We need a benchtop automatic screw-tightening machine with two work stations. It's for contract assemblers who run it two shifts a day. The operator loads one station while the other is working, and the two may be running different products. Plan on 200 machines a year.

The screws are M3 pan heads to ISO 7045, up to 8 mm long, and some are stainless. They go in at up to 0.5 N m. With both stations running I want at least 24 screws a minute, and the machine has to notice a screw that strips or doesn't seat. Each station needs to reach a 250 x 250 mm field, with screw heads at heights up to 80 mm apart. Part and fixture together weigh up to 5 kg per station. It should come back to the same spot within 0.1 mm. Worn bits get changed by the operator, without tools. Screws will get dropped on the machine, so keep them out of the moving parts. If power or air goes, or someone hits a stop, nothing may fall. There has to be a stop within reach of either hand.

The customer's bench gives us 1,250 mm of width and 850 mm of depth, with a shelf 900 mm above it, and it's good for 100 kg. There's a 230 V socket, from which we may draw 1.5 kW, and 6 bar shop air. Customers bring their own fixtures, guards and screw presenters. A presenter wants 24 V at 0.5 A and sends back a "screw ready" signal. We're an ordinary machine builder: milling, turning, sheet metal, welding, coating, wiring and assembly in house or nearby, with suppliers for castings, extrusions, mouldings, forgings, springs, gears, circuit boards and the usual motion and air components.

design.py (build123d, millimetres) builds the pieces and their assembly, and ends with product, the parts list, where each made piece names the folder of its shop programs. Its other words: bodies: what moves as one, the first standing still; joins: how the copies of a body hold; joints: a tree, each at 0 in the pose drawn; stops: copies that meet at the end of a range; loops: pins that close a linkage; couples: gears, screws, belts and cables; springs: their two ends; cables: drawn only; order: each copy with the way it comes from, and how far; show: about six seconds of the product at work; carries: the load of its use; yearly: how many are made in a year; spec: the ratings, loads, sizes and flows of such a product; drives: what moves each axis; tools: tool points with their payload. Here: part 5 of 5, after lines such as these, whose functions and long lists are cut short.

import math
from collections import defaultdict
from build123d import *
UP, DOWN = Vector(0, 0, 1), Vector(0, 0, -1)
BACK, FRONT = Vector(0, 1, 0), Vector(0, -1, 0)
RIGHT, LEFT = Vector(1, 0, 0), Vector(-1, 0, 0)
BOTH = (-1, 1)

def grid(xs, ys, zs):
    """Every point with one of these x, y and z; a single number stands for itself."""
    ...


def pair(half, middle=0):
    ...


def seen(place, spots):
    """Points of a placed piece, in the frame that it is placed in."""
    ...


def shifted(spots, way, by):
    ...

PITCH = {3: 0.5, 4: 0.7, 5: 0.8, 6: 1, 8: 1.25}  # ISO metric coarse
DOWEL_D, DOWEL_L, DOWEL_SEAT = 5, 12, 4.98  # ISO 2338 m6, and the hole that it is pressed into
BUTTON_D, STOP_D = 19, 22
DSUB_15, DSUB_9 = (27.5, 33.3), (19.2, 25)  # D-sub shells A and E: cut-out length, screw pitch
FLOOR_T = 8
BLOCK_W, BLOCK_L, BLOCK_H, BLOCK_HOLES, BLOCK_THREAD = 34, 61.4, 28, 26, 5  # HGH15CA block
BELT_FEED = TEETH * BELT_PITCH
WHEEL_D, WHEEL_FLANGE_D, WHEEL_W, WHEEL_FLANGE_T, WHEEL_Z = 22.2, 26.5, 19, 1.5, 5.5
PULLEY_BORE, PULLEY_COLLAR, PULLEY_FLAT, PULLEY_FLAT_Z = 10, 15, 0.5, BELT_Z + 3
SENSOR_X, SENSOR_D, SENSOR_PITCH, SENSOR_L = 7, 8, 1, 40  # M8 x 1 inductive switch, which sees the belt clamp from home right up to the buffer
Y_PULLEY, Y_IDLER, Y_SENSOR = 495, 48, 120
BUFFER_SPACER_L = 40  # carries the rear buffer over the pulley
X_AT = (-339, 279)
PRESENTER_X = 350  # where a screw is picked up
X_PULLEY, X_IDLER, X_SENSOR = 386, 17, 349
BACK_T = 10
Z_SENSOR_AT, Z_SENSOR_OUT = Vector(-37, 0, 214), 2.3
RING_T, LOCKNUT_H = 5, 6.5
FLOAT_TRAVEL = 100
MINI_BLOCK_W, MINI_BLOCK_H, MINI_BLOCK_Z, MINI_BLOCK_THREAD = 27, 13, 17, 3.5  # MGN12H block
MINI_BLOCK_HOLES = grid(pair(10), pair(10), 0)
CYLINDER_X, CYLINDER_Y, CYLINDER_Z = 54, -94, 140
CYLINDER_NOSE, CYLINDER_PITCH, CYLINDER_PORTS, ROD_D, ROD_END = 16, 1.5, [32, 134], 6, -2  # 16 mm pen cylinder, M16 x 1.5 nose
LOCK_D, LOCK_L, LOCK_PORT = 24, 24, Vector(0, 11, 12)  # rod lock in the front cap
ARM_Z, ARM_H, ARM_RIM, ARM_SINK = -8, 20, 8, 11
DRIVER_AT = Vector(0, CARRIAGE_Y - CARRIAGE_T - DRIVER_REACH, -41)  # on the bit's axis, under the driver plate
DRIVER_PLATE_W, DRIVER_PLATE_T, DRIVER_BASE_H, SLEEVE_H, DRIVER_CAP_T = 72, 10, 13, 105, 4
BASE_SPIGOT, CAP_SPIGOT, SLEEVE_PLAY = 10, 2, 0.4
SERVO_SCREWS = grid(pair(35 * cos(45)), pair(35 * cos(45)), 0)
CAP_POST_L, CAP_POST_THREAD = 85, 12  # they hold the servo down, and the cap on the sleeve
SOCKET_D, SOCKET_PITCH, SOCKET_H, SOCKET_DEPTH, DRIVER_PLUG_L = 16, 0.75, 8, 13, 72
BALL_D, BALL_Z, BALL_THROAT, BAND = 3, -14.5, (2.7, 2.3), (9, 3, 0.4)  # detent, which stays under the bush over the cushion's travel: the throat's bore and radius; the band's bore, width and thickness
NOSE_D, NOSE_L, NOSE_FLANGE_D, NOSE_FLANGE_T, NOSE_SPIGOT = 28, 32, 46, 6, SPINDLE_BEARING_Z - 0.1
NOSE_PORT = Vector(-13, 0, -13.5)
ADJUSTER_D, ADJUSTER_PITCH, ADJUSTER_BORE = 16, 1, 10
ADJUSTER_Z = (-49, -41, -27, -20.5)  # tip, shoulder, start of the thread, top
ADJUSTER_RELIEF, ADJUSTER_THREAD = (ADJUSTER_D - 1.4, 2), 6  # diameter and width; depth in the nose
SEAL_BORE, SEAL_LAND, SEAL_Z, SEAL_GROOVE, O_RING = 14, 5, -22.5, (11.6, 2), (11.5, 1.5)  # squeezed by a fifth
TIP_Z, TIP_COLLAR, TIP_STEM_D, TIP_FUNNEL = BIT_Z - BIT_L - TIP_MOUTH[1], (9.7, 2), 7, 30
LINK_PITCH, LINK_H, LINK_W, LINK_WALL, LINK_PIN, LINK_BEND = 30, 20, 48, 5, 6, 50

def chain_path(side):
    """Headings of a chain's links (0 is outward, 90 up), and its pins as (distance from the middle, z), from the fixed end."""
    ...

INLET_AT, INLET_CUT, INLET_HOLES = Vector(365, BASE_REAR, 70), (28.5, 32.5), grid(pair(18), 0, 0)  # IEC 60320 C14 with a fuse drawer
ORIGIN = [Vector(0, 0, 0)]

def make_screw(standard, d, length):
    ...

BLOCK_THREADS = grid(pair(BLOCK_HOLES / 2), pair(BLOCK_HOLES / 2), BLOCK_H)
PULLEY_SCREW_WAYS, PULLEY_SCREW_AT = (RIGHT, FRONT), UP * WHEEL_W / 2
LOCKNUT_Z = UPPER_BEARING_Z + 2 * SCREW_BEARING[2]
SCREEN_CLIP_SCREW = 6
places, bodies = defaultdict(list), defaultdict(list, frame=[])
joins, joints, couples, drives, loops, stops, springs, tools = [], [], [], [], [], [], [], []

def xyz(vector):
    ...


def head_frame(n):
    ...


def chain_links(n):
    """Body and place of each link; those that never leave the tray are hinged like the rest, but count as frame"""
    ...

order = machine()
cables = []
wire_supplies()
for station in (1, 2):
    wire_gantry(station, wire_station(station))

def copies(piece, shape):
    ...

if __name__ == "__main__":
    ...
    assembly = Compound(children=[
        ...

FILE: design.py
        *copies("Button screw M8x20", make_screw("ISO7380", 8, 20)),  # Button screw M8x20
        *copies("Button screw M8x25", make_screw("ISO7380", 8, 25)),  # Button screw M8x25
        *copies("Cap screw M3x6", make_screw("ISO4762", 3, 6)),  # Cap screw M3x6
        *copies("Cap screw M3x8", make_screw("ISO4762", 3, 8)),  # Cap screw M3x8
        *copies("Cap screw M3x10", make_screw("ISO4762", 3, 10)),  # Cap screw M3x10
        *copies("Cap screw M3x12", make_screw("ISO4762", 3, 12)),  # Cap screw M3x12
        *copies("Cap screw M4x10", make_screw("ISO4762", 4, 10)),  # Cap screw M4x10
        *copies("Cap screw M4x12", make_screw("ISO4762", 4, 12)),  # Cap screw M4x12
        *copies("Cap screw M4x16", make_screw("ISO4762", 4, 16)),  # Cap screw M4x16
        *copies("Cap screw M4x20", make_screw("ISO4762", 4, 20)),  # Cap screw M4x20
        *copies("Cap screw M4x25", make_screw("ISO4762", 4, 25)),  # Cap screw M4x25
        *copies("Cap screw M4x35", make_screw("ISO4762", 4, 35)),  # Cap screw M4x35
        *copies("Cap screw M5x16", make_screw("ISO4762", 5, 16)),  # Cap screw M5x16
        *copies("Cap screw M5x30", make_screw("ISO4762", 5, 30)),  # Cap screw M5x30
        *copies("Cap screw M5x45", make_screw("ISO4762", 5, 45)),  # Cap screw M5x45
        *copies("Set screw M4x5", make_screw("ISO4026", 4, 5)),  # Set screw M4x5
        *copies("Set screw M5x25", make_screw("ISO4026", 5, 25)),  # Set screw M5x25
        *copies("Set screw M6x4", make_screw("ISO4026", 6, 4)),  # Set screw M6x4
    ])


WHITE, SILVER, BLACK = "#e4e9ec paint", "anodised aluminium", "black plastic"
STRONG_SHEET = "mild steel S235"
STEEL_SHEET, PROFILE, BILLET = "steel DC01", "aluminium 6063-T6", "aluminium 6061-T6"
LIGHT_SHEET = "aluminium 5052-H32"
GUIDE_15 = "linear guide size 15: HGR15 rail cut to length, HGH15CA block"
GUIDE_12 = "miniature linear guide size 12: MGN12 rail, MGN12H block"
STEPPER = "closed-loop stepper motor NEMA 23, 2 N m, 48 V 4 A, with 1000-line encoder"
BRAKE_STEPPER = "closed-loop stepper motor NEMA 23, 1.2 N m, 48 V 4 A, with 1000-line encoder and 24 V power-off brake"
SERVO = "servo motor 60 mm, 48 V 200 W, 3000 rpm, with encoder and keyed shaft 14 x 30"
BALL_SCREW = "ball screw SFU1210 with nut, ends machined"
CYLINDER = "pen air cylinder, 16 bore x 100 stroke, double-acting, adjustable, with a spring-applied one-way rod lock and two 24 V reed switches"
CHAIN = "cable chain 15 x 38, pitch 30, snap-open cross bars, with end brackets"
SCREEN = "touch screen 7 inch, 800 x 480, 24 V 6 W, with fixing clips"
STOP = "emergency stop switch 22 mm, two normally closed contacts, 24 V 3 A"
PLUG = "circular plug M16, 4 power poles 16 A and 6 signal poles"
THRUST_BEARING = "angular contact ball bearing 708, 8 x 22 x 7, one of a matched pair"
PULLEY_RACE = "double-row angular contact ball bearing 3001-2RS, 12 x 28 x 12"
REGULATOR = "filter-regulator G1/4, 1 MPa, with gauge and bracket"


def made(name, material, finish, **more):
    return {name: {"folder": name.lower().replace(" ", "_"), "material": material, "finish": finish, **more}}


def bought(name, what, material, finish, grams=None, **more):
    return {name: {"bought": what, "material": material, "finish": finish, **({"grams": grams} if grams else {}), **more}}

def threads(male, d, spots, way, length, pitch=None):
    return [{"male": male, "d": d, "pitch": pitch or PITCH[d], "from": xyz(spot), "to": xyz(spot + way * length)} for spot in spots]


def standard_screws():
    """All go in with medium thread locker."""
    standards = {"Cap": "ISO4762", "Button": "ISO7380", "Set": "ISO4026"}
    return {name: {"bought": f"{standards[name.split()[0]]} {name.split()[-1]}"} for name in places if " screw M" in name}


def belt_axes(x1, x2, y1, y2):
    return {"x1": x1, "x2": x2, "y1": y1, "y2": y2}


def endless_belt(centres):
    return f"timing belt HTD 3M x 15, steel cords, truly endless, {2 * centres + BELT_FEED} long"


def sensor_threads(spots, way, length):
    return threads(False, SENSOR_D, spots, way, length, SENSOR_PITCH)


def suction(n):
    mouth, port = seen(head_frame(n) * Pos(DRIVER_AT), [UP * (TIP_Z + 1), NOSE_PORT + RIGHT * 5])
    return {"of": "air", "bar": 0.6, "in": xyz(mouth), "out": xyz(port)}


def both_heads(**values):
    return {f"{joint}{n}": value for joint, value in values.items() for n in (1, 2)}


def lower_run(n, reach):
    """A chain's links lie flat on the tray, and peel off it as the loop rolls inward at half the head's pace."""
    headings = chain_path(BOTH[n - 1])[0]
    whole, share = divmod(max(0, abs(X_AT[n - 1]) - reach) / 2 / LINK_PITCH, 1)
    rolled = headings[int(whole):]
    lifted = [a + share * (b - a) for a, b in zip(rolled, rolled[1:])]
    return {body: round(lifted[k] - lifted[k - 1]) for k, (body, _) in enumerate(chain_links(n)[:headings.count(0)]) if body != "frame"}


def go_to(reach, y):
    """Both heads to their distances from the middle, with their chains, and both saddles."""
    x = [side * to - at for side, to, at in zip(BOTH, reach, X_AT)]
    return {**belt_axes(*x, *y), **lower_run(1, reach[0]), **lower_run(2, reach[1])}


def one_screw(count, x, y):
    """Each head fetches a screw from its presenter and drives it; a float is up, fully down, or stands on the screw."""
    return [{"move": {**go_to((PRESENTER_X, PRESENTER_X), y), **both_heads(float=FLOAT_TRAVEL)}, "seconds": 0.7},
            {"move": both_heads(z=-30, float=0), "seconds": 0.5},
            {"move": both_heads(z=0, float=FLOAT_TRAVEL), "seconds": 0.5},
            {"move": go_to((x, x), y), "seconds": 0.5},
            {"move": both_heads(z=-85, float=18), "seconds": 0.6},
            {"move": both_heads(float=10, sleeve=4, spindle=count * 16 * 360), "seconds": 0.6, "steady": True},
            {"move": both_heads(z=0, float=FLOAT_TRAVEL, sleeve=0), "seconds": 0.5}]


product = {
    "name": "Desktop twin-head screw-driving robot",
    "yearly": 200,
    "pieces": {
        **made("Left side", PROFILE, WHITE), **made("Right side", PROFILE, WHITE), **made("Edge strip", "PVC", "#4a76b4 plastic"),
        **made("Cross bar", BILLET, "aluminium"), **made("Tray", LIGHT_SHEET, WHITE), **made("Rear panel", STEEL_SHEET, WHITE),
        **made("Deck", LIGHT_SHEET, WHITE), **made("Side deck", LIGHT_SHEET, WHITE),
        **made("Console face", STEEL_SHEET, WHITE), **made("Left cheek", STEEL_SHEET, WHITE), **made("Right cheek", STEEL_SHEET, WHITE),
        **made("Y bed", PROFILE, SILVER, threads=sensor_threads(grid(SENSOR_X, Y_SENSOR, 0), DOWN, FLOOR_T)),
        **made("Y end block", BILLET, SILVER), **made("Y cover", STRONG_SHEET, "#d5dadc paint"), **made("Y saddle", BILLET, SILVER),
        **made("X carriage", BILLET, SILVER), **made("Belt clamp", BILLET, SILVER), **made("Belt keeper", STEEL_SHEET, "zinc steel"),
        **made("Tension block", BILLET, SILVER), **made("Jack block", BILLET, SILVER),
        **made("Pulley housing", BILLET, SILVER), **made("Pulley shaft", "steel C45", "blackened steel"), **made("Stop bridge", BILLET, SILVER),
        **made("Left column", PROFILE, WHITE), **made("Right column", PROFILE, WHITE),
        **made("Beam", PROFILE, SILVER, threads=sensor_threads([Vector(SENSOR_X, X_SENSOR, 0) * side for side in BOTH], DOWN, FLOOR_T)),
        **made("Beam cover", STRONG_SHEET, WHITE), **made("Chain tray", STEEL_SHEET, WHITE), **made("Beam hood", STEEL_SHEET, WHITE),
        **made("Back plate", BILLET, SILVER, threads=sensor_threads([Z_SENSOR_AT], BACK, BACK_T)),
        **made("Motor plate", BILLET, SILVER), **made("Bearing block", BILLET, SILVER), **made("Foot block", BILLET, SILVER),
        **made("Bearing retainer", STEEL_SHEET, "zinc steel"), **made("Nut housing", BILLET, SILVER), **made("Z spacer", BILLET, SILVER), **made("Z slide", BILLET, SILVER),
        **made("Z housing", STEEL_SHEET, WHITE), **made("Left chain bracket", STEEL_SHEET, WHITE), **made("Right chain bracket", STEEL_SHEET, WHITE),
        **made("Cylinder bracket", BILLET, SILVER), **made("Rod guard", LIGHT_SHEET, WHITE),
        **made("Rod arm", BILLET, SILVER, threads=threads(False, ROD_D, ORIGIN, UP, ARM_H)),
        **made("Driver carriage", BILLET, SILVER), **made("Driver plate", BILLET, SILVER),
        **made("Driver base", BILLET, "black paint", threads=threads(False, 5, shifted(SERVO_SCREWS, UP, DRIVER_BASE_H + BASE_SPIGOT), DOWN, 11)),
        **made("Driver sleeve", PROFILE, "#1484b0 paint"), **made("Driver cap", BILLET, "black paint"), **made("Bit holder", "alloy steel 42CrMo4", "blackened steel"),
        **made("Nose body", BILLET, SILVER, threads=threads(False, ADJUSTER_D, [DOWN * NOSE_L], UP, ADJUSTER_THREAD, ADJUSTER_PITCH)),
        **made("Nose adjuster", "brass C360", "nickel", threads=threads(True, ADJUSTER_D, [UP * ADJUSTER_Z[2]], DOWN, ADJUSTER_Z[2] - ADJUSTER_Z[1] - ADJUSTER_RELIEF[1], ADJUSTER_PITCH)),
        **made("Vacuum sleeve", "stainless steel 303", "stainless steel"), **made("Sleeve spring", "spring steel", "steel"), **made("Cushion spring", "spring steel", "steel"),
        **made("IO board", "FR4", "green"),

        **bought("X rail", GUIDE_15, "steel", "steel", 1190), **bought("Y rail", GUIDE_15, "steel", "steel", 610), **bought("Z rail", GUIDE_15, "steel", "steel", 350),
        **bought("Rail block", GUIDE_15, "steel", "steel", 180, threads=threads(False, 4, BLOCK_THREADS, DOWN, BLOCK_THREAD)),
        **bought("Float rail", GUIDE_12, "steel", "steel", 96),
        **bought("Float block", GUIDE_12, "steel", "steel", 54, threads=threads(False, 3, shifted(MINI_BLOCK_HOLES, UP, MINI_BLOCK_H), DOWN, MINI_BLOCK_THREAD)),
        **bought("Stepper motor", STEPPER, "steel", "black paint", 1180), **bought("Stepper shaft", STEPPER, "steel", "steel"),
        **bought("Brake stepper motor", BRAKE_STEPPER, "steel", "black paint", 1380), **bought("Brake stepper shaft", BRAKE_STEPPER, "steel", "steel"),
        **bought("Servo motor", SERVO, "steel", "black paint", 900), **bought("Servo shaft", SERVO, "steel", "steel"),
        **bought("Cap post", "hexagon spacer M5 x 85, female at both ends", "steel", "zinc steel",
                 threads=threads(False, 5, ORIGIN, UP, CAP_POST_THREAD) + threads(False, 5, [UP * CAP_POST_L], DOWN, CAP_POST_THREAD)),
        **bought("Driver socket", "circular panel socket M16, 4 power poles 16 A and 6 signal poles", "brass", "nickel", 14,
                 threads=threads(True, SOCKET_D, ORIGIN, DOWN, 10, SOCKET_PITCH) + threads(True, SOCKET_D, [UP * SOCKET_H], DOWN, 7.2, SOCKET_PITCH)),
        **bought("Presenter socket", "circular panel socket M16, 4 poles, 24 V 2 A", "brass", "nickel", 14, threads=threads(True, SOCKET_D, ORIGIN, DOWN, 10, SOCKET_PITCH)),
        **bought("Socket nut", "panel nut M16 x 0.75", "brass", "nickel", threads=threads(False, SOCKET_D, ORIGIN, UP, 3, SOCKET_PITCH)),
        **bought("Plug ring", PLUG, "brass", "nickel", 15, threads=threads(False, SOCKET_D, ORIGIN, DOWN, 7, SOCKET_PITCH)), **bought("Plug boot", PLUG, "PA6", BLACK, 20),
        **bought("Pulley", "timing pulley HTD 3M, 24 teeth, for 15 mm belt, no hub, bore 10, two set screw threads", "aluminium", "aluminium",
                 threads=[thread for way in PULLEY_SCREW_WAYS for thread in threads(False, 4, [PULLEY_SCREW_AT + way * WHEEL_D / 2], -way, (WHEEL_D - PULLEY_BORE) / 2)]),
        **bought("Idler", "toothed idler HTD 3M, 24 teeth, for 15 mm belt, with a seat for two 696 bearings", "aluminium", "aluminium"),
        **bought("X belt", endless_belt(X_PULLEY - X_IDLER), "TPU", "black rubber", 36), **bought("Y belt", endless_belt(Y_PULLEY - Y_IDLER), "TPU", "black rubber", 43),
        **bought("Jaw coupling", "backlash-free jaw coupling 25 x 26 with clamp hubs, bores 8 and 8, 4 N m", "aluminium", "aluminium"),
        **bought("Ball screw", BALL_SCREW, "steel", "steel", threads=threads(True, 8, [UP * (LOCKNUT_Z + 10)], DOWN, 11, 1)), **bought("Ball nut", BALL_SCREW, "steel", "steel"),
        **bought("Locknut", "bearing locknut M8 x 1, self-locking", "steel", "blackened steel", threads=threads(False, 8, ORIGIN, UP, LOCKNUT_H, 1)),
        **bought("Coupling", "clamp coupling 25 x 30, bores 6 and 8, 2 N m", "aluminium", "aluminium"),
        **bought("Cylinder", CYLINDER, "stainless steel", "stainless steel", 170,
                 threads=threads(True, CYLINDER_NOSE, ORIGIN, DOWN, CYLINDER_NOSE, CYLINDER_PITCH) + threads(False, 5, grid(0, -9.5, CYLINDER_PORTS), BACK, 5)
                 + threads(False, 5, [LOCK_PORT], FRONT, 5)),
        **bought("Piston rod", CYLINDER, "steel", "chrome", 45, threads=threads(True, ROD_D, [UP * (ROD_END - CYLINDER_Z)], UP, 20)),
        **bought("Cylinder nut", "cylinder nose nut M16 x 1.5", "steel", "zinc steel", threads=threads(False, CYLINDER_NOSE, ORIGIN, UP, 6, CYLINDER_PITCH)),
        **bought("Reed switch", CYLINDER, "PA6", BLACK, 8),
        **bought("Elbow", "push-in elbow M5, 4 mm tube, with throttle", "PA6", BLACK, 7, threads=threads(True, 5, ORIGIN, DOWN, 4)),
        **bought("Vacuum elbow", "push-in elbow M5, 4 mm tube", "PA6", BLACK, 4, threads=threads(True, 5, ORIGIN, DOWN, 4)),
        **bought("Bit", "screwdriver bit PH1, 4 mm hexagon shank with ball groove, 55 long", "steel", "blackened steel"),
        **bought("Detent band", "spring band, open, 8.6 x 3 x 0.4", "spring steel", "blackened steel", flexible=True),
        **bought("Circlip", "circlip DIN 471, 20 x 1.2", "spring steel", "blackened steel"), **bought("Shim", "shim ring DIN 988, 20 x 28 x 0.5", "steel", "steel"),
        **bought("Spindle ring", "inner ring shim 20 x 23 x 0.5", "steel", "steel"), **bought("Idler ring", "inner ring shim 6 x 8 x 1", "steel", "steel"),
        **bought("Bush", "sintered bronze bush 10 x 14 x 5, oiled", "phosphor bronze", "bronze"),
        **bought("Adjuster nut", "flat locknut M16 x 1, 4 thick", "brass", "nickel", threads=threads(False, ADJUSTER_D, ORIGIN, UP, 4, ADJUSTER_PITCH)),
        **bought("Home sensor", "inductive proximity switch M8 x 1, 2 mm on all metals, 24 V 0.2 W", "brass", "nickel", 18, threads=threads(True, SENSOR_D, ORIGIN, DOWN, SENSOR_L - 6, SENSOR_PITCH)),
        **bought("Buffer", "polyurethane buffer 15 x 25, 90 Shore A, M4 stud", "TPU", "#c9772b plastic", threads=threads(True, 4, ORIGIN, DOWN, 5)),
        **bought("Buffer spacer", "hexagon spacer M4 x 40, male and female", "steel", "zinc steel",
                 threads=threads(True, 4, ORIGIN, DOWN, 8) + threads(False, 4, [UP * BUFFER_SPACER_L], DOWN, 8)),
        **bought("Keyhole stud", "self-clinching keyhole stud, for a 5.4 hole", "stainless steel", "stainless steel"),
        **bought("Buffer ring", "polyurethane washer 14 x 24 x 5", "TPU", "#c9772b plastic"),
        **bought("Foot", "rubber machine foot 36 x 10, M6 stud", "rubber", "black rubber", 22, threads=threads(True, 6, ORIGIN, DOWN, 10)),
        **bought("Tray pad", "self-adhesive rubber bumper 20 x 9", "rubber", "black rubber"),
        **bought("Wall grommet", "split grommet 22 x 9 for a 6 mm wall", "rubber", "black rubber"), **bought("Sheet grommet", "split grommet 22 x 9 for 1.5 mm sheet", "rubber", "black rubber"),
        **bought("Harness grommet", "oval grommet 66 x 18 for an 11 mm wall", "rubber", "black rubber"), **bought("Hood grommet", "edge guard for 1.5 mm sheet, 450 long", "rubber", "black rubber"),
        **bought("Tube clamp", "two-screw clamp for 4 mm tube", "PA6", BLACK),
        **bought("Chain link", CHAIN, "PA6", BLACK), **bought("Chain fixed end", CHAIN, "PA6", BLACK), **bought("Chain moving end", CHAIN, "PA6", BLACK),
        **bought("Screen", SCREEN, "ABS", "#34363f plastic", 450), **bought("Screen glass", SCREEN, "glass", "#4c5068 paint", 70),
        **bought("Screen clip", SCREEN, "steel", "zinc steel", threads=threads(False, 4, grid(SCREEN_CLIP_SCREW, 0, -8), DOWN, 4)),
        **bought("Button", "push button switch 19 mm, stainless, two contacts, 24 V 2 A", "stainless steel", "stainless steel", 18, threads=threads(True, BUTTON_D, ORIGIN, DOWN, 20, 1)),
        **bought("Button nut", "panel nut M19 x 1", "brass", "nickel", threads=threads(False, BUTTON_D, ORIGIN, UP, 3, 1)),
        **bought("Stop switch", STOP, "PA6", "chrome", 30, threads=threads(True, STOP_D, ORIGIN, DOWN, 16, 1)), **bought("Stop knob", STOP, "PA6", "#c01434 plastic", 8),
        **bought("Stop nut", "panel nut M22 x 1", "brass", "nickel", threads=threads(False, STOP_D, ORIGIN, UP, 4, 1)),
        **bought("Pendant port", "D-sub socket, 15 poles, 24 V", "PA6", "dark grey plastic", 10, threads=threads(False, 3, grid(pair(DSUB_15[1] / 2), 0, 0), DOWN, 3)),
        **bought("Serial port", "D-sub socket, 9 poles, RS232", "PA6", "dark grey plastic", 8, threads=threads(False, 3, grid(pair(DSUB_9[1] / 2), 0, 0), DOWN, 3)),
        **bought("Mains switch", "rocker switch, two poles, 250 V 16 A", "PA6", "#6a1030 plastic", 12),
        **bought("Mains inlet", "mains inlet IEC C14 with filter and fuse, 250 V 10 A", "steel", BLACK, 90, threads=threads(False, 3, INLET_HOLES, UP, 4)),
        **bought("Fan", "fan 80 x 25, 24 V 2 W", "PBT-GF30", BLACK, 85),
        **bought("Regulator", REGULATOR, "aluminium", "dark grey paint", 260), **bought("Gauge", REGULATOR, "steel", "chrome", 35),
        **bought("Stepper drive", "closed-loop stepper drive, 48 V 7 A peak", "aluminium", "black paint", 280),
        **bought("Servo drive", "servo drive with torque control, 48 V 20 A peak", "aluminium", "dark grey paint", 400),
        **bought("Motor supply", "power supply 230 V to 48 V, 1000 W, with its own fan", "steel", "aluminium", 1950),
        **bought("Logic supply", "power supply 230 V to 24 V, 100 W", "steel", "aluminium", 340),
        **bought("Controller", "motion controller, 8 axes, 24 V 8 W", "steel", "#28486e paint", 650),
        **bought("Power block", "distribution block, two poles, 48 V 30 A in, four ways fused at 10 A", "PA6", "#d8862a plastic", 60),
        **bought("Air manifold", "air manifold 8 mm to 2 x 6 mm, with 24 V pressure switch", "aluminium", "aluminium", 160),
        **bought("Dump valve", "safety exhaust valve 3/2 G1/4, normally closed, with soft start, position switch and silencer, 24 V 2 W", "aluminium", "aluminium", 330),
        **bought("Valve block", "solenoid valves 5/3 (centre exhausting) and 3/2 on a manifold, 24 V 1 W a coil, with silencers and one sandwich regulator", "aluminium", "aluminium", 220),
        **bought("Ejector", "vacuum ejector with filter and 24 V vacuum switch", "PA6", "light grey plastic", 60),
        **bought("Junction box", "sensor junction box, 8 ways, 24 V 2 A", "PA6", "#d8b22a plastic", 50),
        **bought("Lock washer", "toothed lock washer DIN 6798 A 4.3", "steel", "zinc steel"),
        **bought("DIN rail", "DIN rail 35 x 7.5 x 230", "steel", "zinc steel"),
        **bought("Breaker", "circuit breaker, two poles, 230 V 10 A", "PA6", "light grey plastic", 220),
        **bought("Contactor", "contactor 48 V DC 32 A with mirror contact, coil 24 V 3 W", "PA6", "light grey plastic", 230),
        **bought("Inrush limiter", "inrush current limiter with bypass, 48 V DC 30 A", "PA6", "light grey plastic", 120),
        **bought("Safety relay", "safety relay, two channels, monitored reset and feedback loop, three safety contacts, 24 V 2 W", "PA6", "#e0c020 plastic", 180),

        **{f"{ring} ring {size}": {"bought": f"BEARING {size}"} for ring in ("Inner", "Outer") for size in (608, 696, 6804)},
        **bought("Inner ring 3001", PULLEY_RACE, "steel", "steel"), **bought("Outer ring 3001", PULLEY_RACE, "steel", "steel"),
        **bought("Inner ring 708", THRUST_BEARING, "steel", "steel"), **bought("Outer ring 708", THRUST_BEARING, "steel", "steel"),
        **{name: {"bought": standard} for name, standard in (
            ("Dowel", f"ISO2338 {DOWEL_D}x{DOWEL_L}"), ("Nut M4", "ISO4032 M4"), ("Nut M8", "ISO4032 M8"), ("Thin nut M6", "ISO4035 M6"), ("Thin nut M8x1", "ISO4035 M8x1"),
            ("O-ring", f"ORING {O_RING[0]}x{O_RING[1]}"), ("Detent ball", f"BALL {BALL_D}"), ("Clinch nut M3", "CLINCH M3"), ("Clinch nut M4", "CLINCH M4"),
            ("Standoff M3x10", "STANDOFF M3x10"), ("Earth stud", "STUD M4x12"), ("E-clip", "DIN6799 6"))},
        **standard_screws(),
    },
    "bodies": bodies,
    "joins": joins,
    "joints": joints,
    "stops": stops,
    "loops": loops,
    "couples": couples,
    "springs": springs,
    "drives": drives,
    "tools": tools,
    "cables": cables,
    "order": order,
    "show": [
        *one_screw(1, 244, (20, 180)), *one_screw(2, 164, (190, 30)),
        {"move": {**go_to([abs(at) for at in X_AT], (0, 0)), **both_heads(float=0)}, "seconds": 0.8},
    ],
    "carries": [{"on": ["Y saddle-1"], "newtons": 175}, {"on": ["Y saddle-2"], "newtons": 175}],  # 5 kg of work, the driver's weight, and the float at full pressure
    "spec": {"grams": 76000,
             "volts": 230, "watts": 1300, "flows": [suction(1), suction(2)]},
}
